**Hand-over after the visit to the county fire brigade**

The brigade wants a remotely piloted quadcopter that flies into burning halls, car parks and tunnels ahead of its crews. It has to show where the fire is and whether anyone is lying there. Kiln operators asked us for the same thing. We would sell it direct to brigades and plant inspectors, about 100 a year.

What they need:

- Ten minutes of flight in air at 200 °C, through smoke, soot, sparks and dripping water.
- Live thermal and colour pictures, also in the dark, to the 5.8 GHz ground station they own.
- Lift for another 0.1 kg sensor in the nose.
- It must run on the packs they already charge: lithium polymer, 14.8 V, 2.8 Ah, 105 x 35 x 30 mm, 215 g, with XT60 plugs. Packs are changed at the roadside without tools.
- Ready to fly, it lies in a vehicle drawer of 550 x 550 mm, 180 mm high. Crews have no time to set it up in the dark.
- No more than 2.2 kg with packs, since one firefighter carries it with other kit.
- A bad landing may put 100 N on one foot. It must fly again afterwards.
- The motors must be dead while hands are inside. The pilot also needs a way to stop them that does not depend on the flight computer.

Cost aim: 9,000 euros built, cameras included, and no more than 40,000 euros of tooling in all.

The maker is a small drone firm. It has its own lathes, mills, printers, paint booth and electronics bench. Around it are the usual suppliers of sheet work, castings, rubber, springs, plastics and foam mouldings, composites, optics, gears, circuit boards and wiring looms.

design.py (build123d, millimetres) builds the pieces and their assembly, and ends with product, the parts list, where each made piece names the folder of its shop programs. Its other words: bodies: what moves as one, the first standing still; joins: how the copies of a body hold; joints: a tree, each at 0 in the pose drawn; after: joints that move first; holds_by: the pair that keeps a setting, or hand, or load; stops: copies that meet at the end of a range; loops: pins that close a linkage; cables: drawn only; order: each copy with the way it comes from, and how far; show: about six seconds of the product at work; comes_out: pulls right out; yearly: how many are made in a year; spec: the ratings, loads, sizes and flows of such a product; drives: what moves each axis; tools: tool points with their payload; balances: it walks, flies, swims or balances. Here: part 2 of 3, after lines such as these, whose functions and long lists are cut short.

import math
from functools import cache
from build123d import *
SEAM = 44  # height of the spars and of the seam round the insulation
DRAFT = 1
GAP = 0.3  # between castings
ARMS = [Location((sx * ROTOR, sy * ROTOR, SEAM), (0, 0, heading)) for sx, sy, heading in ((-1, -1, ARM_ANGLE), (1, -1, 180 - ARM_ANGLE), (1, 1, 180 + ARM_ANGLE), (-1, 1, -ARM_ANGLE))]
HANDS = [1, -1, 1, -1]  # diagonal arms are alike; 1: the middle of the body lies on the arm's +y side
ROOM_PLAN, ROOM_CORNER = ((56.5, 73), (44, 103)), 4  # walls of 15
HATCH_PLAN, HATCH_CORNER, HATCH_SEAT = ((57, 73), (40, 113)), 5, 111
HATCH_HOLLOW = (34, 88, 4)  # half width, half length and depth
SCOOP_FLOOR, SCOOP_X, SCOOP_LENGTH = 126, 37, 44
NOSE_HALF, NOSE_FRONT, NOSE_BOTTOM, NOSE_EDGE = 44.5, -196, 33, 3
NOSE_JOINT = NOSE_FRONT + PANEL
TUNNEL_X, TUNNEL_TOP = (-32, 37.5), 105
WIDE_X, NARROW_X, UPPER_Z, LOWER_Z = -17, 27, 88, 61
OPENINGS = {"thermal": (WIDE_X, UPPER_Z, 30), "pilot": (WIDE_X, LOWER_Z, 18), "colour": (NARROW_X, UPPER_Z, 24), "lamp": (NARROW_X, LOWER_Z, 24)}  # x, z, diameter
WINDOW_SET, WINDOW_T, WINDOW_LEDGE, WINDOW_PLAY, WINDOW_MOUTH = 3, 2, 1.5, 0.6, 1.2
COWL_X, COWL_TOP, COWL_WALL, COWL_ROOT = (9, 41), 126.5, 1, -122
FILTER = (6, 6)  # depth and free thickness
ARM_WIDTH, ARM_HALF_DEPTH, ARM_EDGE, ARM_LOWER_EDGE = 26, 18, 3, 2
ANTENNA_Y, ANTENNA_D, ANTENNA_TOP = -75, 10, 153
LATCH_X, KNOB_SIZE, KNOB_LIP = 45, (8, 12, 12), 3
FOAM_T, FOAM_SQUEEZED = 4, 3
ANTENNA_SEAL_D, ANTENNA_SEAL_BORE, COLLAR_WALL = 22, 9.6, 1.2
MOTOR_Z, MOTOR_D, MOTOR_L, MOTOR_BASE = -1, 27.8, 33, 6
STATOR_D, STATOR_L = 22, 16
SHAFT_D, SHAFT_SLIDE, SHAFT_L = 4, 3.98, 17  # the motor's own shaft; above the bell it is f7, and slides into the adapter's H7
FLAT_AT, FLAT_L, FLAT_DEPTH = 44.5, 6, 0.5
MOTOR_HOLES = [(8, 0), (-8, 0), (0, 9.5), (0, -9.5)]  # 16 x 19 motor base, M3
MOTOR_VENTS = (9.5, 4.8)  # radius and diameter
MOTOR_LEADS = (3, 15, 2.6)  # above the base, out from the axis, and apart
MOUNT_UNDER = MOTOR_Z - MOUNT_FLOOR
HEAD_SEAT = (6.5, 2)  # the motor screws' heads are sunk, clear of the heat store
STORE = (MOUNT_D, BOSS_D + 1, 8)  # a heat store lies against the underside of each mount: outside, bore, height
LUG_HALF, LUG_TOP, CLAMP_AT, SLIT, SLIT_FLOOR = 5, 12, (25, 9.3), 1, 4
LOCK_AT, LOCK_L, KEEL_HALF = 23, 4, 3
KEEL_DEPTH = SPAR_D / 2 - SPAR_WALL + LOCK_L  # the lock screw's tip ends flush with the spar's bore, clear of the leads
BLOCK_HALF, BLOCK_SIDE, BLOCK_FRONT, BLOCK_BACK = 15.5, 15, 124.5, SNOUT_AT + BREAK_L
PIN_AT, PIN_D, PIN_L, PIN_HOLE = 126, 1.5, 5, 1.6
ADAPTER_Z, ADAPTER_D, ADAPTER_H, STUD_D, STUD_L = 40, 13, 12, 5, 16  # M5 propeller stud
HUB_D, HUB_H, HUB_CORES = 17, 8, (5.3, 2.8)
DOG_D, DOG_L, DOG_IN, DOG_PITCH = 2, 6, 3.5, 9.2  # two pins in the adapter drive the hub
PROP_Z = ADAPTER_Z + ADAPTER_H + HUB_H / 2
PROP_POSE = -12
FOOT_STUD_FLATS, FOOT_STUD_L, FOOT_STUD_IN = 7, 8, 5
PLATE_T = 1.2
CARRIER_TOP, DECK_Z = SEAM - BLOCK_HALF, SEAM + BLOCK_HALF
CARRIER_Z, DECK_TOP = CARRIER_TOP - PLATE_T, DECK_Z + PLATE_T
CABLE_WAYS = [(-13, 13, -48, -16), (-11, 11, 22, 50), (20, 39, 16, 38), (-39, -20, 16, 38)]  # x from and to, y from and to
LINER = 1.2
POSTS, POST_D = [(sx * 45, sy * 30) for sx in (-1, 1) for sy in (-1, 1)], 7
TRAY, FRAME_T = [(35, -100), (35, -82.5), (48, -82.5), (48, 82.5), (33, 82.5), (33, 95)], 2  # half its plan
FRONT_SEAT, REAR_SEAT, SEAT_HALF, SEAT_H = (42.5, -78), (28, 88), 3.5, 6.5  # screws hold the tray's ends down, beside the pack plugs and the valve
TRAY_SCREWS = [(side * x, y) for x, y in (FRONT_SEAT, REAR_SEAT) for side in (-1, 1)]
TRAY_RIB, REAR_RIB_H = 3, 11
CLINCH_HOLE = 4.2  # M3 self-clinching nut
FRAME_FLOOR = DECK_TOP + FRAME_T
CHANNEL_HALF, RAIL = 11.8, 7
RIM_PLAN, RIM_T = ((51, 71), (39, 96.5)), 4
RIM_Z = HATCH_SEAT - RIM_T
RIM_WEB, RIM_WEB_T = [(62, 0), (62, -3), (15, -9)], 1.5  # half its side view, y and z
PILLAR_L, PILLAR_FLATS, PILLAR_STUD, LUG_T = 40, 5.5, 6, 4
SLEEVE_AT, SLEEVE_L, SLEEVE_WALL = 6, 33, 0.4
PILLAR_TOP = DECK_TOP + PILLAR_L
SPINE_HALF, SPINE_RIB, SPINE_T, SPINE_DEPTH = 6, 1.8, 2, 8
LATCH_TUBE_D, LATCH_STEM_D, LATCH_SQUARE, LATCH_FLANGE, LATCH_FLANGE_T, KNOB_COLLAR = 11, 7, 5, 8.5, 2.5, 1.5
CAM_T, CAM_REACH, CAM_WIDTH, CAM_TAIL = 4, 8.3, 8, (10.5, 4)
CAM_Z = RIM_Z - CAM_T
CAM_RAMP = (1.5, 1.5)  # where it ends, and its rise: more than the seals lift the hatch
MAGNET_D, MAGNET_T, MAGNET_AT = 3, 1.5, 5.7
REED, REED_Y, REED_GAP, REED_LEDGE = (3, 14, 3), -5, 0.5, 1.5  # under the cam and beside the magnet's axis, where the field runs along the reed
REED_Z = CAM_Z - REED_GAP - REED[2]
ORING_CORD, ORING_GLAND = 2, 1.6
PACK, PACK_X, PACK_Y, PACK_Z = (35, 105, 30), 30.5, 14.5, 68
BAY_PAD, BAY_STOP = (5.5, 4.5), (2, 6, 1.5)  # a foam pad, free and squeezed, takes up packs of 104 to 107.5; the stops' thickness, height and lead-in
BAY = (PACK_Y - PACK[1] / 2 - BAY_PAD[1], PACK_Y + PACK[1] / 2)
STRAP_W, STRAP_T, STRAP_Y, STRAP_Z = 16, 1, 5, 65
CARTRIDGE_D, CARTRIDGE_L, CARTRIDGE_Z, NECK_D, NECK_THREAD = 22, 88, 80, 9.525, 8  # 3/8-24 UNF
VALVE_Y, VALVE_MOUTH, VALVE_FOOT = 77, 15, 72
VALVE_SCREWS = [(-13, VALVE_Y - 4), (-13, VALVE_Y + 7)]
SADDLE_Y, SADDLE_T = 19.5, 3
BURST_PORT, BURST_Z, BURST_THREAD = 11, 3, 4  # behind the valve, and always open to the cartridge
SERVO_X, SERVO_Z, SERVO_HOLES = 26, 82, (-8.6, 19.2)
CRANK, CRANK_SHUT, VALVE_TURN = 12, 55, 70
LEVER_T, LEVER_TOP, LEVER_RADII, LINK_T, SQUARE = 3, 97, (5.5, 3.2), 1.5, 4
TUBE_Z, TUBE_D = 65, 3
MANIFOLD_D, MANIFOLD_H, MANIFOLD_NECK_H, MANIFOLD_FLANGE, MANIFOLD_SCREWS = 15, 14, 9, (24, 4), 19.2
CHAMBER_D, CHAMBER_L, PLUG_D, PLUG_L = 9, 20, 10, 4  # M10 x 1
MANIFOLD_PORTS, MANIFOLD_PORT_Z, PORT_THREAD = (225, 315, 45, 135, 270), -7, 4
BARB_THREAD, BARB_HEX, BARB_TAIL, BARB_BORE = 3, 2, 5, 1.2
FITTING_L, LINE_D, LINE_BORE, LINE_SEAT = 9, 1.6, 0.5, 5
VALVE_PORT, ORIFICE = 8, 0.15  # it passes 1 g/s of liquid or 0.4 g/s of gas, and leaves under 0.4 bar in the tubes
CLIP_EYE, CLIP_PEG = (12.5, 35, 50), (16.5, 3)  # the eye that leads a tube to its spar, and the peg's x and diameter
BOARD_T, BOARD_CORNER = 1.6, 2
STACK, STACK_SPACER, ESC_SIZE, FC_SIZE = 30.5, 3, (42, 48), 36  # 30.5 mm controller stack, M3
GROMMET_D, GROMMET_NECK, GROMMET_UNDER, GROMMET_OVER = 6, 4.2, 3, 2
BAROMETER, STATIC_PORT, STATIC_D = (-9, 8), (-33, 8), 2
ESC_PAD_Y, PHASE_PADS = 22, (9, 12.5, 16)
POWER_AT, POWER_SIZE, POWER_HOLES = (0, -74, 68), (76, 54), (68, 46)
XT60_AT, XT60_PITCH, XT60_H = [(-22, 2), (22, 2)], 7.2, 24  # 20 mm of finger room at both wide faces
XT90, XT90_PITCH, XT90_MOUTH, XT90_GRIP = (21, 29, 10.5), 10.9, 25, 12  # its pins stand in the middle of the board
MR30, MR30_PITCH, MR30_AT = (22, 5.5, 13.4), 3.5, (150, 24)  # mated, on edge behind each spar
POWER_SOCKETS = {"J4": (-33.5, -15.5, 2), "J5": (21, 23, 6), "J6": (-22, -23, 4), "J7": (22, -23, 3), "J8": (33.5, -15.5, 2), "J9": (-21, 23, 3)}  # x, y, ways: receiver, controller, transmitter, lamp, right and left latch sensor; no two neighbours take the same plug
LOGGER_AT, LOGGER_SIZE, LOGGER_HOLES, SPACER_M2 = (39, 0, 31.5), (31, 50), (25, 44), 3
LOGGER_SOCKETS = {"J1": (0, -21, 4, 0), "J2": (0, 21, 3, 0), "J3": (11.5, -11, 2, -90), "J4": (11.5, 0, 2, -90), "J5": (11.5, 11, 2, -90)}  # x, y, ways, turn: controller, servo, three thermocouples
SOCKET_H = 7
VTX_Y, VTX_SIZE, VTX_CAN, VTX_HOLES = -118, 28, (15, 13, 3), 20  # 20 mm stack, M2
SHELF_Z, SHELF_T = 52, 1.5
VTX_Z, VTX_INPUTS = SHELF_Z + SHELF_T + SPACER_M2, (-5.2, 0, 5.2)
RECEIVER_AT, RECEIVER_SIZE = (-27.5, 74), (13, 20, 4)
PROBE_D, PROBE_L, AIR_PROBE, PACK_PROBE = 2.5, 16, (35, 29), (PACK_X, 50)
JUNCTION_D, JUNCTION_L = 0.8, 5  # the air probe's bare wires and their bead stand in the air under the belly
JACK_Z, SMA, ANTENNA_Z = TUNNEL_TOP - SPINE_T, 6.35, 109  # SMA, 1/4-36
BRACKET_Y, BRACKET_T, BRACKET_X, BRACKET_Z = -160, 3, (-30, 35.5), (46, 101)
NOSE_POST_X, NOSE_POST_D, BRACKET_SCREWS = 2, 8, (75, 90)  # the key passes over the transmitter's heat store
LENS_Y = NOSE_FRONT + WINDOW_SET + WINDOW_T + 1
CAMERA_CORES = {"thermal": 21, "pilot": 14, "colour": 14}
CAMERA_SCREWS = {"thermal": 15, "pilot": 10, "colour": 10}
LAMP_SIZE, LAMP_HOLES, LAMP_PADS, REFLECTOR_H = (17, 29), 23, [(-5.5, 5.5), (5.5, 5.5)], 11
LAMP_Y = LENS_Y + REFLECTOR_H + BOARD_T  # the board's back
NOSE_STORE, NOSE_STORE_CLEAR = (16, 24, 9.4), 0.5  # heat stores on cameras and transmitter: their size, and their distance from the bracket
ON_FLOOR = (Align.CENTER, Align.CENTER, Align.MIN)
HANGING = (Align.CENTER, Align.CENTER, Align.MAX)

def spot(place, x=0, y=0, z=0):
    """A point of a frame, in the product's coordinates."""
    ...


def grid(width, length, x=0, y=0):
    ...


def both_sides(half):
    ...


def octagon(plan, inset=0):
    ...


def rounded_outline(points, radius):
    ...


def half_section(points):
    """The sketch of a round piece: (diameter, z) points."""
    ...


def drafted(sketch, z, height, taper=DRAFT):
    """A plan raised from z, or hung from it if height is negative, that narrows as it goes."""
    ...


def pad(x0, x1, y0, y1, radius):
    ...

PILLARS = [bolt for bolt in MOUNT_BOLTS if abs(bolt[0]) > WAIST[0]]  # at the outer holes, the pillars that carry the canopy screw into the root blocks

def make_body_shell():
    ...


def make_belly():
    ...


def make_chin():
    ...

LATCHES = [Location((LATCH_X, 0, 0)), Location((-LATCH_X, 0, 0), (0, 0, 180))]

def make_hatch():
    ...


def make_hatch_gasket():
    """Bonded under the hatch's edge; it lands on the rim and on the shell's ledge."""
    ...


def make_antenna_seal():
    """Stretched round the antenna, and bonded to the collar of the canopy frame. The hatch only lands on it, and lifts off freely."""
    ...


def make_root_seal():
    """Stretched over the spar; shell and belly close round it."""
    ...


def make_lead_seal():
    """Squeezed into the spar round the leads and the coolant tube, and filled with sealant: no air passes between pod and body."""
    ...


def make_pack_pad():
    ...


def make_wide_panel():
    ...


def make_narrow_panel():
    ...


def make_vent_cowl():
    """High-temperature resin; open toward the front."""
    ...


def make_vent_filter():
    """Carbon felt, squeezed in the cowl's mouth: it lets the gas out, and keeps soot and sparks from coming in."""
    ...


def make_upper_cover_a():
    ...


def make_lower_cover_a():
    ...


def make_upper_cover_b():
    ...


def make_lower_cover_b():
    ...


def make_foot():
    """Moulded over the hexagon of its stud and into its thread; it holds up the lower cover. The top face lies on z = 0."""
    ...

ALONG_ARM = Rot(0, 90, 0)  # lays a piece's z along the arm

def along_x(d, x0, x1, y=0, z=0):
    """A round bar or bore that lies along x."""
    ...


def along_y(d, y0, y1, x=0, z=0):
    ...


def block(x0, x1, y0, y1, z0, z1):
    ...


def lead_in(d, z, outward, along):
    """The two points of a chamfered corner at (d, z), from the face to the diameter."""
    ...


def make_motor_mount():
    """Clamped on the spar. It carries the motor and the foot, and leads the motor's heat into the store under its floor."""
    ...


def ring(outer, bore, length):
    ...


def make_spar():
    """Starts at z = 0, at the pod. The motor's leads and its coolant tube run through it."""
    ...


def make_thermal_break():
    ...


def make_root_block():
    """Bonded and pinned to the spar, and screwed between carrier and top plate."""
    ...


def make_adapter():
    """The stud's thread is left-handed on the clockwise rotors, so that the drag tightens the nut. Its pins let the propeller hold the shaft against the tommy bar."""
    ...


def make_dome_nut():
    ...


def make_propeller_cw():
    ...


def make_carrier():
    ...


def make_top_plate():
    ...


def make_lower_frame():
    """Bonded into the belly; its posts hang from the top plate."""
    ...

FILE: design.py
def make_upper_frame():
    """Tray for packs, valve, servo and power board; it also lines the top plate's cable ways. Each bay takes a pack up to 37 wide."""
    inner, outer, (front, back), (wall, high, lead) = PACK_X - PACK[0] / 2, PACK_X + PACK[0] / 2, BAY, BAY_STOP
    x0, x1, saddle = inner + RAIL, outer - RAIL, (SADDLE_Y - SADDLE_T / 2, SADDLE_Y + SADDLE_T / 2)
    (head_x, head_y), (tail_x, tail_y) = TRAY[0], TRAY[-1]
    with BuildPart() as side:  # the bed of one pack
        for a, b in ((inner, x0), (x1, outer)):
            add(block(a, b, front - wall, back + wall, DECK_TOP, PACK_Z + high))
        add(block(inner, outer, front - wall, front + 3, PACK_Z - 2, PACK_Z + high))  # carries the pad
        with BuildSketch(Plane.YZ.offset(inner)):
            Polygon((front, PACK_Z), (back, PACK_Z), (back, PACK_Z + high - lead), (back + lead, PACK_Z + high), (front - lead, PACK_Z + high), (front, PACK_Z + high - lead), align=None)
        extrude(amount=PACK[0], mode=Mode.SUBTRACT)
        for a, b in ((front + 4, -24), (-21, STRAP_Y - STRAP_W / 2 - 3), (POSTS[-1][1] + 6, 49), (52, back - 3)):  # arches under it
            add(block(inner, outer, a, b, FRAME_FLOOR, PACK_Z - 2), mode=Mode.SUBTRACT)
    with BuildPart() as ribs:  # of one side, each with the seat of its screw
        x, y = FRONT_SEAT  # takes the pull of a pack's plug
        add(block(head_x - TRAY_RIB, head_x, head_y + TRAY_RIB, y, DECK_TOP, DECK_TOP + SEAT_H))
        add(block(head_x - TRAY_RIB, x + SEAT_HALF, y - SEAT_HALF, y + SEAT_HALF, DECK_TOP, DECK_TOP + SEAT_H))
        x, y = REAR_SEAT  # takes the torque that tightens the cartridge
        add(block(0, x + SEAT_HALF, tail_y - TRAY_RIB, tail_y, DECK_TOP, DECK_TOP + REAR_RIB_H))
        add(block(x - SEAT_HALF, x + SEAT_HALF, y - SEAT_HALF, tail_y, DECK_TOP, DECK_TOP + SEAT_H))
    with BuildPart() as frame:
        with BuildSketch(Plane.XY.offset(DECK_TOP)):
            add(rounded_outline(both_sides(TRAY), 2))
            for window in ((-CHANNEL_HALF, CHANNEL_HALF, -14, saddle[0]), (-8, 8, 53, VALVE_Y + 13), (-29, 29, -95, -53), (x0, x1, -41, 14), (-x1, -x0, -41, 14), (-x1, -x0, 42, 68), (x0 + 2, x1, 61, 79)):
                add(pad(*window, 2), mode=Mode.SUBTRACT)
        extrude(amount=FRAME_T)
        add([side.part, side.part.mirror(Plane.YZ), ribs.part, ribs.part.mirror(Plane.YZ)])
        for a, b, c, d in CABLE_WAYS:
            for inset, mode in ((GAP, Mode.ADD), (GAP + LINER, Mode.SUBTRACT)):
                extrude(Pos(0, 0, DECK_Z - GAP) * pad(a + inset, b - inset, c + inset, d - inset, 4 - inset), FRAME_FLOOR - DECK_Z + GAP, dir=(0, 0, 1), mode=mode)
        add(block(-3.5, 3.5, TRAY[0][1], TRAY[0][1] + 4, DECK_TOP, POWER_AT[2] - GAP))  # eye for the nose's tube
        add(along_y(TUBE_D + 0.2, TRAY[0][1], TRAY[0][1] + 4, z=TUBE_Z), mode=Mode.SUBTRACT)
        for side_x in (-1, 1):  # the cartridge's saddle; the pressure line drops in between its horns
            add(block(*sorted((side_x * 3, side_x * (CARTRIDGE_D / 2 - 1))), *saddle, DECK_TOP, CARTRIDGE_Z - 6))
        add(along_y(CARTRIDGE_D + 0.2, *saddle, z=CARTRIDGE_Z), mode=Mode.SUBTRACT)
        add(block(-17, -9, back + wall, tail_y, DECK_TOP, VALVE_FOOT))  # the valve's pedestal
        for hole, a, b in zip(SERVO_HOLES, (-3, -2.2), (2.2, 2.8)):
            add(block(SERVO_X + hole + a, SERVO_X + hole + b, VALVE_Y - 6, VALVE_Y + 3.5, DECK_TOP, SERVO_Z))
        add(block(SERVO_X - 12, SERVO_X, VALVE_Y - 2, VALVE_Y + 1.5, FRAME_FLOOR + 4, SERVO_Z - 9.5), mode=Mode.SUBTRACT)  # for the servo's lead
        with Locations(*[(x, y, DECK_TOP) for x, y in grid(*POWER_HOLES, *POWER_AT[:2])]):
            Cylinder(3.5, POWER_AT[2] - DECK_TOP, align=ON_FLOOR)
        for side_x in (-1, 1):  # tunnels for the straps
            add(block(*sorted((side_x * (CHANNEL_HALF - 1), side_x * outer)), STRAP_Y - STRAP_W / 2 - 0.5, STRAP_Y + STRAP_W / 2 + 0.5, DECK_TOP, STRAP_Z), mode=Mode.SUBTRACT)
        with Locations(*[(x, y, PACK_Z) for x, y in POSTS]):
            CounterBoreHole(1.7, 3.3, PACK_Z - FRAME_FLOOR, PACK_Z - DECK_TOP)
        with Locations(*[(x, y, DECK_TOP + SEAT_H) for x, y in TRAY_SCREWS]):
            Hole(1.7, SEAT_H)
        with Locations(*[(x, y, POWER_AT[2]) for x, y in grid(*POWER_HOLES, *POWER_AT[:2])]):
            Hole(1.75, 5.5)  # M2.5 inserts
        with Locations(*[(x, y, VALVE_FOOT) for x, y in VALVE_SCREWS]):
            Hole(2, 6.5)  # M3 inserts
        with Locations(*[(SERVO_X + x, VALVE_Y, SERVO_Z) for x in SERVO_HOLES]):
            Hole(0.85, 8)
    return frame.part


RIM_INSET = (RIM_Z - SEAM) * math.tan(math.radians(DRAFT)) + 0.05  # with room for the adhesive
RIM_WEB_X = ROOM_PLAN[0][0] - RIM_INSET - RIM_WEB_T
ANTENNA_SEAL_Z = HATCH_SEAT + HATCH_HOLLOW[2] - FOAM_SQUEEZED


def make_canopy_frame():
    """Bonded into the shell: the rim that the latches catch under, and the spine that carries antenna and nose bracket."""
    post, tail = BRACKET_Y - NOSE_POST_D, ANTENNA_Y + 7
    with BuildSketch() as rim:
        add(rounded_outline(octagon(ROOM_PLAN), ROOM_CORNER))
        offset(amount=-RIM_INSET)
    with BuildPart() as frame:
        add(drafted(rim.sketch, RIM_Z, RIM_T))
        extrude(Pos(0, 0, RIM_Z) * rounded_outline(octagon(RIM_PLAN), 4), RIM_T, dir=(0, 0, 1), mode=Mode.SUBTRACT)
        with BuildSketch(Plane.YZ.offset(RIM_WEB_X), Plane.YZ.offset(-RIM_WEB_X - RIM_WEB_T)):  # webs that carry the latches' pull to the pillars
            Polygon(*both_sides([(y, RIM_Z + z) for y, z in RIM_WEB]), align=None)
        extrude(amount=RIM_WEB_T, dir=(1, 0, 0))
        for side in (-1, 1):  # ledges for the latch sensors
            add(block(*sorted((side * (RIM_WEB_X - REED[0]), side * RIM_WEB_X)), side * REED_Y - REED[1] / 2, side * REED_Y + REED[1] / 2, REED_Z - REED_LEDGE, REED_Z))
        with Locations(*[(x, y, PILLAR_TOP) for x, y in PILLARS]):  # lugs that stand on the pillars
            Box(5.6, 12, HATCH_SEAT - PILLAR_TOP, align=ON_FLOOR)
            Hole(1.7)
            with Locations((0, 0, LUG_T)):
                Box(12, 6.4, 10, align=ON_FLOOR, mode=Mode.SUBTRACT)
        add(block(-SPINE_HALF, SPINE_HALF, post, tail, TUNNEL_TOP - SPINE_DEPTH, TUNNEL_TOP))
        add(block(SPINE_RIB - SPINE_HALF, SPINE_HALF - SPINE_RIB, BRACKET_Y, tail, TUNNEL_TOP - SPINE_DEPTH, JACK_Z), mode=Mode.SUBTRACT)  # its ribs keep the jack from turning
        add(block(-SPINE_HALF, SPINE_HALF, -RIM_PLAN[1][1] - 5, -RIM_PLAN[1][1], TUNNEL_TOP, RIM_Z))
        with Locations((0, ANTENNA_Y, TUNNEL_TOP - COLLAR_WALL)):  # collar under the antenna's seal
            Cylinder(ANTENNA_SEAL_D / 2 - 0.5, ANTENNA_SEAL_Z - TUNNEL_TOP + COLLAR_WALL, align=ON_FLOOR)
        with Locations((0, ANTENNA_Y, TUNNEL_TOP)):
            Cylinder(ANTENNA_SEAL_D / 2 - 0.5 - COLLAR_WALL, ANTENNA_SEAL_Z - TUNNEL_TOP, align=ON_FLOOR, mode=Mode.SUBTRACT)
        with Locations((0, ANTENNA_Y, JACK_Z)):
            Cylinder(3.3, SPINE_T, align=ON_FLOOR, mode=Mode.SUBTRACT)  # SMA bulkhead
        add(block(NOSE_POST_X - 2, NOSE_POST_X + 2, post, BRACKET_Y, SEAM, JACK_Z))
        add(block(NOSE_POST_X - 10, NOSE_POST_X + 10, post - 8, BRACKET_Y + 4, SEAM, SEAM + 1.5))  # the chin is bonded to this foot
        for z in BRACKET_SCREWS:
            add(along_y(NOSE_POST_D, post, BRACKET_Y, NOSE_POST_X, z))
            add(along_y(4, BRACKET_Y - 6.5, BRACKET_Y, NOSE_POST_X, z), mode=Mode.SUBTRACT)  # M3 inserts
    return frame.part


KNOB_Z = SCOOP_FLOOR + 0.2
LATCH_TOP = KNOB_Z - KNOB_COLLAR - ORING_GLAND


def make_latch_body():
    """High-temperature resin, bonded into the hatch. The cam grips the rim against its flange"""
    reach, half, hub = CAM_TAIL[0], CAM_TAIL[1] / 2, LATCH_TUBE_D / 2
    with BuildPart() as body:
        extrude(Pos(0, 0, HATCH_SEAT) * pad(-reach, LATCH_FLANGE, -reach, reach, 2), LATCH_FLANGE_T, dir=(0, 0, 1))
        with Locations((0, 0, RIM_Z)):
            Cylinder(hub, LATCH_TOP - RIM_Z, align=ON_FLOOR)
        add(block(-reach, -hub - 0.7, half, half + 4.5, CAM_Z + 0.5, HATCH_SEAT))  # stops for the cam's tail: shut
        add(block(half, hub, -reach, -hub - 0.7, CAM_Z + 0.5, HATCH_SEAT))  # and open
        add([block(-reach, 0, half, half + 4.5, RIM_Z + GAP, HATCH_SEAT), block(half, hub - 0.5, -reach, 0, RIM_Z + GAP, HATCH_SEAT)])  # webs that brace them
        with Locations((0, 0, LATCH_TOP)):
            Hole(LATCH_STEM_D / 2 + 0.15)
    return body.part


def make_latch_knob():
    """High-temperature resin; the underside of its head lies on z = 0."""
    width, length, height = KNOB_SIZE
    with BuildPart() as knob:
        with BuildSketch(Plane.XZ):
            Polygon((-width / 2, 0), (width / 2, 0), (width / 2, height - 3.5), (width / 2 + KNOB_LIP, height - 1), (width / 2 + KNOB_LIP, height), (-width / 2, height), align=None)
        extrude(amount=length / 2, both=True)
        fillet(knob.edges().filter_by(Axis.Z).group_by(Axis.X)[0], 1.5)
        Cylinder(LATCH_TUBE_D / 2 - 0.1, KNOB_COLLAR, align=HANGING)  # sunk in the hatch, on the O-ring
        Cylinder(LATCH_STEM_D / 2, KNOB_Z - RIM_Z, align=HANGING)
        with BuildSketch(Plane.XY.offset(RIM_Z - KNOB_Z)):
            RectangleRounded(LATCH_SQUARE, LATCH_SQUARE, 0.4)
        extrude(amount=1 - CAM_T)
        with Locations((0, 0, CAM_Z + 1 - KNOB_Z)):
            Cylinder(0.85, 9.5, align=ON_FLOOR, mode=Mode.SUBTRACT)
    return knob.part


def make_latch_cam():
    half = CAM_WIDTH / 2
    with BuildPart() as cam:
        with BuildSketch():
            Circle(LATCH_TUBE_D / 2)
            add(pad(0, CAM_REACH, -half, half, 2.5))
            Rectangle(*CAM_TAIL, align=(Align.MAX, Align.CENTER))
        extrude(amount=CAM_T)
        with BuildSketch(Plane.YZ):
            Polygon((CAM_RAMP[0], CAM_T), (-half, CAM_T), (-half, CAM_T - CAM_RAMP[1]), align=None)  # ramp that draws the hatch down, over all that passes under the rim
        extrude(amount=CAM_REACH, mode=Mode.SUBTRACT)
        Cylinder(LATCH_TUBE_D / 2, CAM_T, align=ON_FLOOR)
        with Locations((MAGNET_AT, 0)):
            Cylinder(MAGNET_D / 2 + 0.1, MAGNET_T, align=ON_FLOOR, mode=Mode.SUBTRACT)
        with Locations((0, 0, 1)):
            Box(LATCH_SQUARE + 0.2, LATCH_SQUARE + 0.2, CAM_T, align=ON_FLOOR, mode=Mode.SUBTRACT)
        Hole(1.2)
    return cam.part


def facing_front(y, x=0, z=0):
    """A frame whose z looks out of the nose."""
    return Location((x, y, z), (90, 0, 0))


def make_nose_bracket():
    """Carries cameras, lamp and transmitter, and draws out of the hood backward."""
    x, z, _ = OPENINGS["lamp"]
    back, half = VTX_Y + VTX_SIZE / 2 - 1, VTX_SIZE / 2 - 1
    with BuildPart() as bracket:
        with BuildSketch(Plane.XZ.offset(-BRACKET_Y - BRACKET_T)):
            add(pad(*BRACKET_X, *BRACKET_Z, 3))
            add(pad(x - 7.5, x + 6.7, z - 7, z + 7.3, 1), mode=Mode.SUBTRACT)  # for the lamp's wires
            add(pad(-SPINE_HALF - 0.5, SPINE_HALF + 0.5, TUNNEL_TOP - SPINE_DEPTH - 0.5, TUNNEL_TOP, 1), mode=Mode.SUBTRACT)
            add(pad(8, 15, 58, 92, 3), mode=Mode.SUBTRACT)
            with Locations(*[(NOSE_POST_X, height) for height in BRACKET_SCREWS]):
                Circle(1.7, mode=Mode.SUBTRACT)
            for name, pitch in CAMERA_SCREWS.items():
                with Locations(OPENINGS[name][:2]):
                    Circle(2.3, mode=Mode.SUBTRACT)
                    with GridLocations(pitch, 0, 2, 1):
                        Circle(1.2, mode=Mode.SUBTRACT)
        extrude(amount=BRACKET_T)
        with BuildSketch(Plane.XY.offset(SHELF_Z)):  # shelf for the transmitter
            add([pad(-half, half, VTX_Y - half, back, 2), pad(-5.5, 5.5, BRACKET_Y, VTX_Y, 1)])
            with Locations(*grid(VTX_HOLES, VTX_HOLES, 0, VTX_Y)):
                Circle(1.1, mode=Mode.SUBTRACT)
        extrude(amount=SHELF_T)
        with BuildSketch(Plane.YZ.offset(-5.5), Plane.YZ.offset(4)):
            Polygon((BRACKET_Y, BRACKET_Z[0]), (back, SHELF_Z - 2), (back, SHELF_Z), (BRACKET_Y, SHELF_Z), align=None)
        extrude(amount=SHELF_T)
        for side in (-1, 1):
            add(along_y(6.5, LAMP_Y, BRACKET_Y, x, z + side * LAMP_HOLES / 2))
            add(along_y(3, LAMP_Y, LAMP_Y + 5, x, z + side * LAMP_HOLES / 2), mode=Mode.SUBTRACT)  # M2 inserts
    return bracket.part


# ======== Cooling

MANIFOLD_OUTSIDE = [*lead_in(MANIFOLD_D, -MANIFOLD_H, -1, 1), (MANIFOLD_D, -MANIFOLD_FLANGE[1]), (MANIFOLD_FLANGE[0], -MANIFOLD_FLANGE[1]), (MANIFOLD_FLANGE[0], 0), (MANIFOLD_D, 0), *lead_in(MANIFOLD_D, MANIFOLD_NECK_H, -1, -1)[::-1]]
PORTS = [*((angle, MANIFOLD_PORT_Z) for angle in MANIFOLD_PORTS), (90, TUBE_Z - DECK_Z)]  # bearing and z: four motors, the nose, and the inlet


def make_manifold():
    """The evaporator, screwed under the top plate. The orifice sprays on the warm wall of its chamber, and only gas leaves by the ports."""
    with BuildPart() as manifold:
        revolve(half_section([(0, -MANIFOLD_H), *MANIFOLD_OUTSIDE, (0, MANIFOLD_NECK_H)]).faces())
        with Locations((0, 0, -MANIFOLD_H)):
            Cylinder(CHAMBER_D / 2, CHAMBER_L, align=ON_FLOOR, mode=Mode.SUBTRACT)
            Cylinder(PLUG_D / 2, PLUG_L + 1, align=ON_FLOOR, mode=Mode.SUBTRACT)
        add([Rot(0, 0, angle) * along_x(3, 3, MANIFOLD_D, z=z) for angle, z in PORTS], mode=Mode.SUBTRACT)  # M3
        with GridLocations(MANIFOLD_SCREWS, 0, 2, 1):
            Cylinder(1, MANIFOLD_FLANGE[1], align=HANGING, mode=Mode.SUBTRACT)  # M2
    return manifold.part


def make_tube_clip():
    """Hangs by its peg under the top plate, whose underside lies on z = 0, and leads a coolant tube to its spar."""
    eye, drop = CLIP_EYE[0] - CLIP_PEG[0], CLIP_EYE[2] - DECK_Z
    with BuildPart() as clip:
        add([block(-2.5, 2.5, -2, 2, drop - 1, 0), along_y(TUBE_D + 3, -2, 2, eye, drop)])
        Cylinder(CLIP_PEG[1] / 2, PLATE_T - 0.1, align=ON_FLOOR)
        add(along_y(TUBE_D, -2, 2, eye, drop), mode=Mode.SUBTRACT)
    return clip.part


def make_valve_lever():
    hub, eye = LEVER_RADII
    flank = math.degrees(math.acos((hub - eye) / CRANK))  # where the sides touch both rounds
    with BuildPart() as lever:
        with BuildSketch():
            with BuildLine():
                back, front = CenterArc((0, 0), hub, flank, 360 - 2 * flank), CenterArc((CRANK, 0), eye, -flank, 2 * flank)
                Line(back @ 1, front @ 0)
                Line(front @ 1, back @ 0)
            make_face()
            Rectangle(SQUARE + 0.1, SQUARE + 0.1, mode=Mode.SUBTRACT)
            with Locations((CRANK, 0)):
                Circle(1, mode=Mode.SUBTRACT)  # M2
        extrude(amount=LEVER_T)
    return lever.part


def make_valve_link():
    with BuildPart() as link:
        with BuildSketch():
            with Locations((SERVO_X / 2, 0)):
                SlotCenterToCenter(SERVO_X, 7)
                with GridLocations(SERVO_X, 0, 2, 1):
                    Circle(1.6, mode=Mode.SUBTRACT)
        extrude(amount=LINK_T)
    return link.part


# ======== Circuit boards, bare


def bare_board(size, holes, d):
    with BuildPart() as board:
        with BuildSketch():
            RectangleRounded(*size, BOARD_CORNER)
            with Locations(*holes):
                Circle(d / 2, mode=Mode.SUBTRACT)
        extrude(amount=BOARD_T)
    return board.part


def make_power_board():
    with BuildPart() as board:
        add(bare_board(POWER_SIZE, grid(*POWER_HOLES), 2.7))
        with Locations(*XT60_AT):
            with GridLocations(XT60_PITCH, 0, 2, 1):
                Hole(2.25)
        with GridLocations(XT90_PITCH, 0, 2, 1):
            Hole(1.9)
    return board.part


def make_logger_board():
    return bare_board(LOGGER_SIZE, grid(*LOGGER_HOLES), 2.2)


def make_lamp_board():
    return bare_board(LAMP_SIZE, [(0, -LAMP_HOLES / 2), (0, LAMP_HOLES / 2)], 2.2)


# ======== Bought parts, to their catalogue sizes


def make_screw(d, length, button=False):
    """ISO 4762, or ISO 7380 with a button head."""
    head, height, key = ({3: (5.7, 1.65, 2)} if button else {2: (3.8, 2, 1.5), 2.5: (4.5, 2.5, 2), 3: (5.5, 3, 2.5)})[d]
    with BuildPart() as screw:
        crown = [(head, 0.3), (0.8 * head, 0.72 * height), (0.5 * head, height)] if button else [(head, 0.9 * height), (0.92 * head, height)]
        revolve(half_section([(0, -length), (0.76 * d, -length), (d, 0.12 * d - length), (d, 0), (head, 0), *crown, (0, height)]).faces())
        with BuildSketch(Plane.XY.offset(height)):
            RegularPolygon(key / 2, 6, major_radius=False)
        extrude(amount=-0.55 * height, mode=Mode.SUBTRACT)
    return screw.part


def make_set_screw(length):
    with BuildPart() as screw:
        revolve(half_section([(0, -length), (2.3, -length), (3, 0.35 - length), (3, 0), (0, 0)]).faces())
        with BuildSketch():
            RegularPolygon(0.75, 6, major_radius=False)
        extrude(amount=-1.2, mode=Mode.SUBTRACT)
    return screw.part


def make_tapping_screw():
    with BuildPart() as screw:
        revolve(half_section([(0, -9.5), (0.4, -9.5), (2.2, -7.7), (2.2, 0), (4.2, 0), (4.2, 1), (2.8, 1.8), (0, 1.8)]).faces())
        with Locations((0, 0, 1.8)):
            Box(2.2, 0.5, 2, mode=Mode.SUBTRACT)
            Box(0.5, 2.2, 2, mode=Mode.SUBTRACT)
    return screw.part


def make_shoulder_screw():
    with BuildPart() as screw:
        revolve(half_section([(0, -2.5), (2, -2.5), (2, 0), (3, 0), (3, LINK_T + 0.3), (5, LINK_T + 0.3), (5, LINK_T + 2), (0, LINK_T + 2)]).faces())
        with BuildSketch(Plane.XY.offset(LINK_T + 2)):
            RegularPolygon(0.75, 6, major_radius=False)
        extrude(amount=-1.2, mode=Mode.SUBTRACT)
    return screw.part


def make_standoff(flats, length, d, stud, depth):
    """Male and female; its shoulder lies on z = 0, and the stud hangs below."""
    with BuildPart() as standoff:
        with BuildSketch():
            RegularPolygon(flats / 2, 6, major_radius=False, rotation=30)
        extrude(amount=length)
        Cylinder(d / 2, stud, align=HANGING)
        with Locations((0, 0, length)):
            Hole(d / 2, depth)
    return standoff.part


def make_foot_stud():
    """Its shoulder stops on the motor mount's boss. The foot is turned on and off by hand."""
    return make_standoff(FOOT_STUD_FLATS, FOOT_STUD_L, 4, FOOT_STUD_IN, 5).mirror(Plane.XY)


def make_nut(d, flats, height, collar=0):
    with BuildPart() as nut:
        with BuildSketch():
            RegularPolygon(flats / 2, 6, major_radius=False)
        extrude(amount=height)
        if collar:
            Cylinder(flats / 2 - 0.2, height + collar, align=ON_FLOOR)  # holds the nylon ring
        Hole(d / 2)
    return nut.part


def make_clinch_nut():
    """M3; its shank hangs below z = 0, in the sheet."""
    with BuildPart() as nut:
        Cylinder(3.15, 1.5, align=ON_FLOOR)
        Cylinder(CLINCH_HOLE / 2, 0.9, align=HANGING)
        Hole(1.5)
    return nut.part


def make_insert(d, length):
    with BuildPart() as insert:
        Cylinder((d + 1) / 2, length, align=HANGING)
        Hole(d / 2)
    return insert.part


def make_dowel(d, length):
    with BuildPart() as dowel:
        Cylinder(d / 2, length, align=ON_FLOOR)
        chamfer(dowel.edges().filter_by(GeomType.CIRCLE), d / 10)
    return dowel.part


def make_grommet():
    with BuildPart() as grommet:
        revolve(half_section([(3, -GROMMET_UNDER), (GROMMET_D, -GROMMET_UNDER), (GROMMET_D, 0), (GROMMET_NECK, 0), (GROMMET_NECK, BOARD_T), (GROMMET_D, BOARD_T), (GROMMET_D, BOARD_T + GROMMET_OVER), (3, BOARD_T + GROMMET_OVER)]).faces())
    return grommet.part


def make_slab(size):
    with BuildPart() as slab:
        Box(*size, align=ON_FLOOR)
    return slab.part


def make_pillar():
    return make_standoff(PILLAR_FLATS, PILLAR_L, 3, PILLAR_STUD, 8)

def make_pillar_sleeve():
    """Shrunk on the rear pillars, where the packs could chafe on them."""
    with BuildPart() as sleeve:
        with BuildSketch():
            RegularPolygon(PILLAR_FLATS / 2, 6, major_radius=False, rotation=30)
            offset(amount=SLEEVE_WALL)
            RegularPolygon(PILLAR_FLATS / 2 - 0.02, 6, major_radius=False, rotation=30, mode=Mode.SUBTRACT)
        extrude(amount=SLEEVE_L)
    return sleeve.part


def make_o_ring():
    with BuildPart() as seal:
        Torus((LATCH_STEM_D + ORING_CORD) / 2, ORING_CORD / 2)
    return seal.part


MOTOR_VENT_HOLES = grid(*[MOTOR_VENTS[0] * math.sqrt(2)] * 2)


def make_motor_base():
    with BuildPart() as base:
        Cylinder(MOTOR_D / 2, MOTOR_BASE, align=ON_FLOOR)
        Cylinder(4.5, MOTOR_L - 4, align=ON_FLOOR)  # bearing tube that carries the stator
        add(block(12, MOTOR_LEADS[1], -5, 5, MOTOR_LEADS[0] - 2, MOTOR_LEADS[0] + 2))  # where the leads come out
        with Locations(*MOTOR_VENT_HOLES):
            Hole(MOTOR_VENTS[1] / 2)
        with Locations(*MOTOR_HOLES):
            Cylinder(1.5, MOTOR_BASE - 0.5, align=ON_FLOOR, mode=Mode.SUBTRACT)
        Hole(SHAFT_D / 2 + 0.05)
    return base.part


def make_motor_windings():
    with BuildPart() as stator:
        with Locations((0, 0, MOTOR_BASE + 12)):
            Cylinder(STATOR_D / 2, STATOR_L)
            Cylinder(STATOR_D / 2 - 1, STATOR_L + 6)  # the coils stand out at both ends
            with PolarLocations(STATOR_D * 0.42, 12):
                Box(STATOR_D * 0.3, 0.9, MOTOR_L, mode=Mode.SUBTRACT)
        Hole(4.5)
    return stator.part


def make_motor_bell():
    with BuildPart() as bell:
        revolve(half_section([(0, 0), (SHAFT_D, 0), (SHAFT_D, MOTOR_L - 3.8), (10, MOTOR_L - 3.8), (10, MOTOR_L - 2), (STATOR_D + 0.5, MOTOR_L - 2), (STATOR_D + 0.5, MOTOR_BASE + 0.5), (MOTOR_D, MOTOR_BASE + 0.5), (MOTOR_D, MOTOR_L - 1.5), (MOTOR_D - 3, MOTOR_L), (SHAFT_SLIDE, MOTOR_L), *lead_in(SHAFT_SLIDE, MOTOR_L + SHAFT_L, -1, -1)[::-1], (0, MOTOR_L + SHAFT_L)]).faces())
        with PolarLocations(8.2, 6):
            Hole(2.7)  # the coolant comes out here
        with Locations((SHAFT_D / 2, 0, FLAT_AT - MOTOR_Z)):
            Box(2 * FLAT_DEPTH, SHAFT_D, FLAT_L, mode=Mode.SUBTRACT)  # for the adapter's set screw
    return bell.part


def make_pack():
    with BuildPart() as pack:
        Box(*PACK, align=ON_FLOOR)
        fillet(pack.edges(), 2)
    return pack.part


def make_strap():
    top = PACK_Z + PACK[2]
    with BuildPart() as strap:
        with BuildSketch(Plane.XZ):
            add(pad(-PACK[0] / 2 - STRAP_T, PACK[0] / 2 + STRAP_T, STRAP_Z - STRAP_T, top + STRAP_T, 1.1))
            add(pad(-PACK[0] / 2, PACK[0] / 2, STRAP_Z, top, 0.1), mode=Mode.SUBTRACT)
        extrude(amount=STRAP_W / 2, both=True)
    return strap.part


def make_cartridge():
    """The mouth of its neck is the origin."""
    with BuildPart() as cartridge:
        with BuildSketch(Plane.XZ):
            with BuildLine():
                Polyline((0, CARTRIDGE_L), (0, 0), (NECK_D / 2, 0), (NECK_D / 2, NECK_THREAD + 3))
                Spline((NECK_D / 2, NECK_THREAD + 3), (CARTRIDGE_D / 2, 26), tangents=((0.3, 1), (0, 1)))
                side = Line((CARTRIDGE_D / 2, 26), (CARTRIDGE_D / 2, CARTRIDGE_L - CARTRIDGE_D / 2))
                RadiusArc(side @ 1, (0, CARTRIDGE_L), -CARTRIDGE_D / 2)
            make_face()
        revolve()
    return cartridge.part


def make_valve_body():
    """The origin is where the cartridge's axis meets the spindle's."""
    outlet, foot = TUBE_Z - CARTRIDGE_Z, VALVE_FOOT - CARTRIDGE_Z
    with BuildPart() as valve:
        add(along_y(14, -VALVE_MOUTH, 0))
        with Locations((0, 0, outlet - 3.2)):
            Cylinder(6, 11 - outlet + 3.2, align=ON_FLOOR)
        add(block(-17, -3, -7.5, 11, foot, foot + 2.5))
        add(along_y(6, -VALVE_PORT, 0, z=outlet))
        add(along_y(8, 0, BURST_PORT, z=BURST_Z))
        add([along_y(NECK_D, -VALVE_MOUTH, NECK_THREAD - VALVE_MOUTH), along_y(7.5, -VALVE_MOUTH, NECK_THREAD - VALVE_MOUTH + 0.8)], mode=Mode.SUBTRACT)
        add([along_y(1, -8, BURST_PORT, z=BURST_Z), along_y(5, BURST_PORT - BURST_THREAD, BURST_PORT, z=BURST_Z)], mode=Mode.SUBTRACT)
        with Locations((0, 0, BURST_Z)):
            Cylinder(3.5, 1.2, mode=Mode.SUBTRACT)  # the way round the spindle to the burst disc
        add([along_y(1.5, -8, 0), along_y(BARB_BORE, -VALVE_PORT, 0, z=outlet), along_y(3, -VALVE_PORT, PORT_THREAD - VALVE_PORT, z=outlet)], mode=Mode.SUBTRACT)
        revolve(half_section([(0, outlet - 1), (1.5, outlet - 1), (1.5, -6), (5, -6), (5, 11), (0, 11)]).faces(), mode=Mode.SUBTRACT)
        with Locations(*[(x, y - VALVE_Y, foot + 2.5) for x, y in VALVE_SCREWS]):
            Hole(1.7, 2.5)
    return valve.part


def make_valve_spindle():
    """Its x is the lever's direction; the side port meets the inlet once it has turned."""
    seat = LEVER_TOP - LEVER_T - CARTRIDGE_Z
    with BuildPart() as spindle:
        revolve(half_section([(0, -5.95), (4.94, -5.95), (4.94, 11.1), (7, 11.1), (7, seat), (0, seat)]).faces())
        with Locations((0, 0, seat)):
            Box(SQUARE, SQUARE, LEVER_T - 0.2, align=ON_FLOOR)
        with Locations((0, 0, seat + LEVER_T)):
            Hole(1, 7)
        with Locations((0, 0, 0.75)):
            Hole(0.75, 8)
        add(Rot(0, 0, -90 - CRANK_SHUT - VALVE_TURN) * along_x(1.5, 0, 3), mode=Mode.SUBTRACT)
    return spindle.part


def make_barb():
    with BuildPart() as barb:
        with BuildSketch():
            RegularPolygon(2.25, 6, major_radius=False)
        extrude(amount=BARB_HEX)
        revolve(half_section([(0, -BARB_THREAD), (3, -BARB_THREAD), (3, 0), (1.9, 0), (1.9, BARB_HEX + 2), (2.4, BARB_HEX + 2), (1.8, BARB_HEX + BARB_TAIL), (0, BARB_HEX + BARB_TAIL)]).faces())
        Hole(BARB_BORE / 2)
    return barb.part


def make_fitting(orifice):
    """Body and nut of a compression fitting; the orifice is at the tip of its thread."""
    with BuildPart() as fitting:
        with BuildSketch(Plane.XY, Plane.XY.offset(FITTING_L - 4)):
            RegularPolygon(2.5, 6, major_radius=False)
        extrude(amount=4)
        revolve(half_section([(0, -BARB_THREAD), (3, -BARB_THREAD), (3, 0), (4, 0), (4, FITTING_L), (0, FITTING_L)]).faces())
        with Locations((0, 0, FITTING_L)):
            Hole(LINE_D / 2, LINE_SEAT)
            Hole(BARB_BORE / 2, FITTING_L + BARB_THREAD - 0.5)
        Hole(orifice / 2)
    return fitting.part


def make_burst_disc():
    """It blows to the rear, away from the packs."""
    with BuildPart() as holder:
        with BuildSketch():
            RegularPolygon(3.5, 6, major_radius=False)
        extrude(amount=3)
        Cylinder(2.5, BURST_THREAD - 0.6, align=HANGING)
        with Locations((0, 0, 3)):
            Hole(1, BURST_THREAD + 2)
    return holder.part


def make_manifold_plug():
    with BuildPart() as plug:
        Cylinder(PLUG_D / 2, PLUG_L, align=ON_FLOOR)
        with BuildSketch():
            RegularPolygon(2.5, 6, major_radius=False)
        extrude(amount=PLUG_L - 1.5, mode=Mode.SUBTRACT)
    return plug.part


def make_servo_case():
    """The underside of its ears lies on z = 0; the lead leaves toward -x."""
    middle = sum(SERVO_HOLES) / 2
    with BuildPart() as case:
        add(block(middle - 11.4, middle + 11.4, -6.1, 6.1, -15.9, 6.8))
        fillet(case.edges().filter_by(Axis.Z), 0.6)
        with BuildSketch():
            with Locations((middle, 0)):
                RectangleRounded(32.3, 12.2, 1)
            with Locations(*[(x, 0) for x in SERVO_HOLES]):
                Circle(1.15, mode=Mode.SUBTRACT)
        extrude(amount=2.5)
        Cylinder(5.8, 10.8, align=ON_FLOOR)
        with Locations((6.6, 0)):
            Cylinder(2.8, 10.8, align=ON_FLOOR)
        with Locations((0, 0, 10.8)):
            Hole(2.45, 4)
    return case.part


def make_servo_output():
    """The splined shaft with the aluminium horn that is screwed on it."""
    top = LEVER_TOP - SERVO_Z
    with BuildPart() as output:
        revolve(half_section([(0, 6.9), (4.8, 6.9), (4.8, 11.1), (7.2, 11.1), (7.2, top), (3.6, top), (3.6, top + 1), (0, top + 1)]).faces())
        with BuildSketch(Plane.XY.offset(top)):
            with Locations((CRANK / 2, 0)):
                SlotCenterToCenter(CRANK, 5.5)
            with Locations((CRANK, 0)):
                Circle(1, mode=Mode.SUBTRACT)
        extrude(amount=-LEVER_T)
    return output.part


def make_speed_controller():
    with BuildPart() as esc:
        add(bare_board(ESC_SIZE, grid(STACK, STACK), 3.2))
        with Locations((0, 0, BOARD_T)):
            with GridLocations(5.5, 6, 4, 3):
                Box(4.5, 5, 1, align=ON_FLOOR)  # power transistors
            with Locations(*[(sx * x, sy * ESC_PAD_Y) for x in PHASE_PADS for sx in (-1, 1) for sy in (-1, 1)], *[(sx * 3, -ESC_PAD_Y) for sx in (-1, 1)]):
                Box(2.6, 3.6, 1, align=ON_FLOOR)  # solder pads
            with Locations((2 - ESC_SIZE[0] / 2, 0)):
                Box(4, 10, 3, align=ON_FLOOR)  # socket for the flight controller
        with GridLocations(5.5, 6, 4, 3):
            Box(4.5, 5, 1, align=HANGING)
    return esc.part


def make_flight_controller():
    with BuildPart() as fc:
        add(bare_board((FC_SIZE, FC_SIZE), grid(STACK, STACK), GROMMET_NECK))
        with Locations((0, 0, BOARD_T)):
            Box(10, 10, 1.4, align=ON_FLOOR)
            with Locations((9, 8)):
                Box(3, 3, 1, align=ON_FLOOR)  # gyroscope
            with Locations(BAROMETER):
                Box(4, 4, 3.5, align=ON_FLOOR)  # barometer, under a cap with a hose port
            with Locations((2 - FC_SIZE / 2, 0), (FC_SIZE / 2 - 2, 0)):
                Box(4, 10, 3, align=ON_FLOOR)  # sockets
            with Locations((7, 2 - FC_SIZE / 2), (-7, FC_SIZE / 2 - 2), (5, FC_SIZE / 2 - 2)):
                Box(8, 4, 3, align=ON_FLOOR)
    return fc.part


def make_transmitter():
    with BuildPart() as vtx:
        add(bare_board((VTX_SIZE, VTX_SIZE), grid(VTX_HOLES, VTX_HOLES), 2.2))
        with Locations((0, 0, BOARD_T)):
            Box(*VTX_CAN, align=ON_FLOOR)  # screening can
            with Locations(*[(x, -11) for x in VTX_INPUTS], (0, 11)):
                Box(4.6, 4, 5, align=ON_FLOOR)  # sockets with their plugs
            with Locations((-11, 0)):
                Cylinder(1.8, 5, align=ON_FLOOR)  # MMCX
    return vtx.part


def make_receiver():
    with BuildPart() as receiver:
        Box(*RECEIVER_SIZE, align=ON_FLOOR)
        with Locations((0, 6, 0)):
            Box(3.5, 3.5, RECEIVER_SIZE[2] + 5, align=ON_FLOOR)  # ceramic antenna
    return receiver.part


def make_socket(ways):
    """JST GH, top entry, with its latched plug."""
    with BuildPart() as socket:
        Box(1.25 * ways + 3.25, 4.25, 4.2, align=ON_FLOOR)
        Box(1.25 * ways + 1.2, 3, SOCKET_H, align=ON_FLOOR)
    return socket.part


def xt60_shell(z0, z1, inset):
    with BuildPart() as shell:
        with BuildSketch(Plane.XY.offset(z0)) as outline:
            Rectangle(15.6 - 2 * inset, 8.2 - 2 * inset)
            chamfer(outline.vertices().group_by(Axis.X)[0], 2.6 - 0.6 * inset)  # the key
        extrude(amount=z1 - z0)
    return shell.part


def make_xt60_socket():
    with BuildPart() as socket:
        add(xt60_shell(0, 16, 0))
        add(xt60_shell(8.5, 16, 0.9), mode=Mode.SUBTRACT)
    return socket.part


def make_xt60_plug():
    with BuildPart() as plug:
        add([xt60_shell(8.6, 16, 0.88), xt60_shell(16, XT60_H, 0)])
    return plug.part


def make_xt90_socket():
    """Lies on the board, with its mouth toward +y."""
    width, length, height = XT90
    with BuildPart() as socket:
        add(block(-width / 2, width / 2, XT90_MOUTH - length, XT90_MOUTH, 0, height))
        add(xt90_nose(0), mode=Mode.SUBTRACT)
    return socket.part


def xt90_nose(grip):
    with BuildPart() as nose:
        with BuildSketch(Plane.XZ.offset(10 - XT90_MOUTH)) as outline:
            with Locations((0, XT90[2] / 2)):
                Rectangle(XT90[0] - 2 + grip, XT90[2] - 2 + grip)
            chamfer(outline.vertices().group_by(Axis.X)[0], 2.6)  # the key
        extrude(amount=-10)
    return nose.part


def make_xt90_plug():
    with BuildPart() as plug:
        add([xt90_nose(0.04), block(-XT90[0] / 2, XT90[0] / 2, XT90_MOUTH, XT90_MOUTH + XT90_GRIP, 0.5, XT90[2])])
    return plug.part


def mr30_shell(x0, x1, inset):
    with BuildPart() as shell:
        with BuildSketch(Plane.YZ.offset(x0)) as outline:
            with Locations((0, MR30[2] / 2)):
                Rectangle(MR30[1] - 2 * inset, MR30[2] - 2 * inset)
            chamfer(outline.vertices().group_by(Axis.Y)[-1], 1.6 - 0.6 * inset)  # the key
        extrude(amount=x1 - x0)
    return shell.part


def make_mr30_socket():
    with BuildPart() as socket:
        add(mr30_shell(9, MR30[0], 0))
        add(mr30_shell(9, 14.5, 0.7), mode=Mode.SUBTRACT)
    return socket.part


def make_mr30_plug():
    with BuildPart() as plug:
        add([mr30_shell(0, 9, 0), mr30_shell(9, 14.4, 0.68)])
    return plug.part


def make_camera(name, barrel, hood):
    """Its back lies on z = 0, and it looks along z."""
    core, length = CAMERA_CORES[name], BRACKET_Y - LENS_Y
    with BuildPart() as camera:
        Box(core, core, 12, align=ON_FLOOR)
        fillet(camera.edges().filter_by(Axis.Z), 1)
        revolve(half_section([(0, 12), (barrel, 12), (barrel, length - 4.5), (hood, length - 4.5), (hood, length), (hood - 2, length), (0.55 * hood, length - 2), (0.4 * hood, length - 1), (0, length - 0.4)]).faces())
        with GridLocations(CAMERA_SCREWS[name], 0, 2, 1):
            Cylinder(1, 4.5, align=ON_FLOOR, mode=Mode.SUBTRACT)
    return camera.part


def make_disc(d, thickness):
    with BuildPart() as blank:
        Cylinder(d / 2, thickness, align=ON_FLOOR)
    return blank.part


def make_reflector():
    with BuildPart() as reflector:
        revolve(half_section([(6, 0), (9, 0), (9, 2), (20, REFLECTOR_H), (18.6, REFLECTOR_H), (6, 1)]).faces())
    return reflector.part


def make_led():
    with BuildPart() as led:
        Box(3.45, 3.45, 0.8, align=ON_FLOOR)
        with Locations((0, 0, 0.8)):
            Sphere(1.5, arc_size1=0, align=ON_FLOOR)
    return led.part


def make_antenna_jack():
    """Right-angle SMA bulkhead; its shoulder lies on z = 0."""
    with BuildPart() as jack:
        Box(8, 8, 9, align=HANGING)
        Cylinder(SMA / 2, 11, align=ON_FLOOR)
        add(along_y(3.2, -9, 0, z=-5))
    return jack.part


def make_antenna():
    height = ANTENNA_TOP - ANTENNA_Z
    with BuildPart() as antenna:
        Cylinder(ANTENNA_D / 2, height, align=ON_FLOOR)
        fillet(antenna.edges().sort_by(Axis.Z)[-1], ANTENNA_D / 2 - 0.5)
        Cylinder(SMA / 2, 5, align=ON_FLOOR, mode=Mode.SUBTRACT)
    return antenna.part


def make_air_probe():
    with BuildPart() as probe:
        Cylinder(PROBE_D / 2, PROBE_L, align=ON_FLOOR)
        Cylinder(JUNCTION_D / 2, JUNCTION_L, align=HANGING)
    return probe.part


def make_pack_probe():
    with BuildPart() as probe:
        Box(8, PROBE_L, PACK_Z - FRAME_FLOOR, align=ON_FLOOR)
    return probe.part


# ======== Places

ACROSS, UPSIDE_DOWN = Rot(-90, 0, 0), Rot(180, 0, 0)  # z along y, z down
LEVEL = [arm * ALONG_ARM for arm in ARMS]  # z runs along the spar from the rotor's axis
UPRIGHT = [Location(spot(arm), (0, 0, PROP_POSE)) for arm in ARMS]  # turns with the rotor
PROPELLERS = [upright * Pos(0, 0, PROP_Z) for upright in UPRIGHT]
ON_HUB = Location((0, 0, HUB_H / 2), (0, 0, 90))
POWER, LOGGER, VTX = Pos(*POWER_AT), Pos(*LOGGER_AT), Pos(0, VTX_Y, VTX_Z)
LAMP = facing_front(LAMP_Y, *OPENINGS["lamp"][:2])
VALVE = Pos(0, VALVE_Y, CARTRIDGE_Z)
LEVER, HORN = (Location((x, VALVE_Y, 0), (0, 0, CRANK_SHUT)) for x in (0, SERVO_X))
*BARBS, METERING = [Pos(0, 0, DECK_Z) * Rot(0, 0, angle) * Pos(MANIFOLD_D / 2, 0, z) * ALONG_ARM for angle, z in PORTS]
OUTLET = facing_front(VALVE_Y - VALVE_PORT, 0, TUBE_Z)
CORNERS = [[math.copysign(1, v) for v in spot(arm)[:2]] for arm in ARMS]
MR30S = [arm * Pos(MR30_AT[0], hand * MR30_AT[1], -BLOCK_HALF) for arm, hand in zip(ARMS, HANDS)]
REED_PLACES = [Pos(side * (RIM_WEB_X - REED[0] / 2), side * REED_Y, REED_Z) for side in (1, -1)]  # each on the side that its magnet leaves as the latch opens
XT60S = [POWER * Location((x, y, BOARD_T), (0, 0, 180 * (x > 0))) for x, y in XT60_AT]  # plus lies toward the middle
SOCKETS = {("power", ref): (POWER * Pos(x, y, BOARD_T), ways) for ref, (x, y, ways) in POWER_SOCKETS.items()} | {("logger", ref): (LOGGER * Location((x, y, BOARD_T), (0, 0, turn)), ways) for ref, (x, y, ways, turn) in LOGGER_SOCKETS.items()}
SMALL_BOLTS = [(x, y, z, under) for holes, z, under in ((grid(*LOGGER_HOLES, *LOGGER_AT[:2]), LOGGER_AT[2], CARRIER_Z), (grid(VTX_HOLES, VTX_HOLES, 0, VTX_Y), VTX_Z, SHELF_Z)) for x, y in holes]
NOSE_STORE_Y = BRACKET_Y - NOSE_STORE_CLEAR - NOSE_STORE[1] / 2
NOSE_STORES = [
    Pos(WIDE_X, NOSE_STORE_Y, UPPER_Z - CAMERA_CORES["thermal"] / 2) * UPSIDE_DOWN,  # between thermal and pilot camera
    Pos(NARROW_X - CAMERA_CORES["colour"] / 2, NOSE_STORE_Y, UPPER_Z) * Rot(0, -90, 0),
    VTX * Location(((NOSE_STORE[1] - VTX_CAN[0]) / 2, 0, BOARD_T + VTX_CAN[2]), (0, 0, 90)),  # clear of the coaxial socket
]


def window_place(name):
    return facing_front(NOSE_FRONT + WINDOW_SET + WINDOW_T, *OPENINGS[name][:2])


def sockets_of(ways):
    return [place for place, n in SOCKETS.values() if n == ways]


if __name__ == "__main__":
    foot, stud, barb, pack, strap = make_foot(), make_foot_stud(), make_barb(), make_pack(), make_strap()
    mount, spar, bush, root_block, adapter, dome_nut = make_motor_mount(), make_spar(), make_thermal_break(), make_root_block(), make_adapter(), make_dome_nut()
    motor_base, windings, bell, knob, cam = make_motor_base(), make_motor_windings(), make_motor_bell(), make_latch_knob(), make_latch_cam()
    upper_b, lower_b, propeller_cw = make_upper_cover_b(), make_lower_cover_b(), make_propeller_cw()
    m2x4, m2x5, m2x6, m2x8, m25x6, m25x10 = (make_screw(d, length) for d, length in ((2, 4), (2, 5), (2, 6), (2, 8), (2.5, 6), (2.5, 10)))
    pillar, sleeve, dowel, dog, latch_body = make_pillar(), make_pillar_sleeve(), make_dowel(PIN_D, PIN_L), make_dowel(DOG_D, DOG_L), make_latch_body()
    lead_seal, root_seal, pack_pad, store, tube_clip, mr30_socket, mr30_plug = make_lead_seal(), make_root_seal(), make_pack_pad(), ring(*STORE), make_tube_clip(), make_mr30_socket(), make_mr30_plug()
    m3x6, m3x8, m3x10, m3x20 = (make_screw(3, length, button=True) for length in (6, 8, 10, 20))
    lock_nut, m2_nut, m3_insert, m25_insert, m2_insert = make_nut(3, 5.5, 2.4, 1.6), make_nut(2, 4, 1.6), make_insert(3, 4), make_insert(2.5, 4), make_insert(2, 3)
    m3x5_set, tapping, shoulder_screw, o_ring, clinch_nut, nose_store = make_set_screw(5), make_tapping_screw(), make_shoulder_screw(), make_o_ring(), make_clinch_nut(), make_slab(NOSE_STORE)
    small_spacer, stack_spacer, damper = ring(4, 2.2, SPACER_M2), make_nut(3, 5, STACK_SPACER), make_grommet()
    xt60_socket, xt60_plug, socket = make_xt60_socket(), make_xt60_plug(), {ways: make_socket(ways) for ways in (2, 3, 4, 6)}
    assembly = Compound(children=[
        Pos(0, 0, CARRIER_Z) * make_carrier(),  # Carrier-1
        Pos(0, 0, DECK_Z) * make_top_plate(),  # Top plate-1
        Location() * make_lower_frame(),  # Lower frame-1
        Location() * make_upper_frame(),  # Upper frame-1
        Location() * make_canopy_frame(),  # Canopy frame-1
        *[Pos(x, y, DECK_TOP) * pillar for x, y in PILLARS],  # Pillar
        *[Pos(x, y, DECK_TOP + SLEEVE_AT) * sleeve for x, y in PILLARS[2:]],  # Pillar sleeve
        *[Pos(x, y, PILLAR_TOP + LUG_T) * m3x10 for x, y in PILLARS],  # Canopy screw
        Location() * make_nose_bracket(),  # Nose bracket-1
        Location() * make_body_shell(),  # Body shell-1
        Location() * make_belly(),  # Belly-1
        Location() * make_chin(),  # Chin-1
        Location() * make_wide_panel(),  # Wide panel-1
        Location() * make_narrow_panel(),  # Narrow panel-1
        Location() * make_vent_cowl(),  # Vent cowl-1
        Pos(sum(COWL_X) / 2, NOSE_JOINT + 0.2, COWL_TOP - COWL_WALL - FILTER[1]) * make_vent_filter(),  # Vent filter-1
        Location() * make_hatch(),  # Hatch-1
        Pos(0, 0, HATCH_SEAT + FOAM_SQUEEZED - FOAM_T) * make_hatch_gasket(),  # Hatch gasket-1
        Pos(0, ANTENNA_Y, ANTENNA_SEAL_Z) * make_antenna_seal(),  # Antenna seal-1
        *[latch * latch_body for latch in LATCHES],  # Latch body
        *[latch * Pos(0, 0, KNOB_Z) * knob for latch in LATCHES],  # Latch knob
        *[latch * Pos(0, 0, CAM_Z) * cam for latch in LATCHES],  # Latch cam
        *[latch * Pos(0, 0, LATCH_TOP + ORING_GLAND / 2) * o_ring for latch in LATCHES],  # Latch O-ring
        *[latch * Pos(0, 0, CAM_Z) * UPSIDE_DOWN * tapping for latch in LATCHES],  # Latch screw
        *[latch * Pos(MAGNET_AT, 0, CAM_Z) * make_disc(MAGNET_D, MAGNET_T) for latch in LATCHES],  # Latch magnet
        *[place * make_slab(REED) for place in REED_PLACES],  # Latch sensor
        *[arm * make_upper_cover_a() for arm in ARMS[::2]],  # Upper arm cover A
        *[arm * upper_b for arm in ARMS[1::2]],  # Upper arm cover B
        *[arm * make_lower_cover_a() for arm in ARMS[::2]],  # Lower arm cover A
        *[arm * lower_b for arm in ARMS[1::2]],  # Lower arm cover B
        *[Pos(*spot(arm, z=-ARM_HALF_DEPTH)) * foot for arm in ARMS],  # Foot
        *[Pos(*spot(arm, z=-ARM_HALF_DEPTH)) * stud for arm in ARMS],  # Foot stud
        *[arm * mount for arm in ARMS],  # Motor mount
        *[arm * Pos(0, 0, MOUNT_UNDER - STORE[2]) * store for arm in ARMS],  # Heat store
        *[arm * Pos(x, y, MOUNT_UNDER + HEAD_SEAT[1]) * UPSIDE_DOWN * m3x6 for arm in ARMS for x, y in MOTOR_HOLES],  # Motor screw
        *[arm * Pos(0, 0, MOTOR_Z) * motor_base for arm in ARMS],  # Motor base
        *[arm * Pos(0, 0, MOTOR_Z) * windings for arm in ARMS],  # Motor windings
        *[upright * Pos(0, 0, MOTOR_Z) * bell for upright in UPRIGHT],  # Motor bell
        *[arm * Pos(CLAMP_AT[0], LUG_HALF, CLAMP_AT[1]) * ACROSS * m25x10 for arm in ARMS],  # Clamp screw
        *[arm * Pos(LOCK_AT, 0, -KEEL_DEPTH) * UPSIDE_DOWN * m2x4 for arm in ARMS],  # Lock screw
        *[upright * Pos(0, 0, ADAPTER_Z) * adapter for upright in UPRIGHT[::2]],  # Propeller adapter CW
        *[upright * Pos(0, 0, ADAPTER_Z) * adapter for upright in UPRIGHT[1::2]],  # Propeller adapter CCW
        *[upright * Pos(ADAPTER_D / 2, 0, FLAT_AT) * ALONG_ARM * m3x5_set for upright in UPRIGHT],  # Adapter screw
        *[upright * Pos(0, side * DOG_PITCH / 2, ADAPTER_Z + ADAPTER_H - DOG_IN) * dog for upright in UPRIGHT for side in (-1, 1)],  # Hub pin
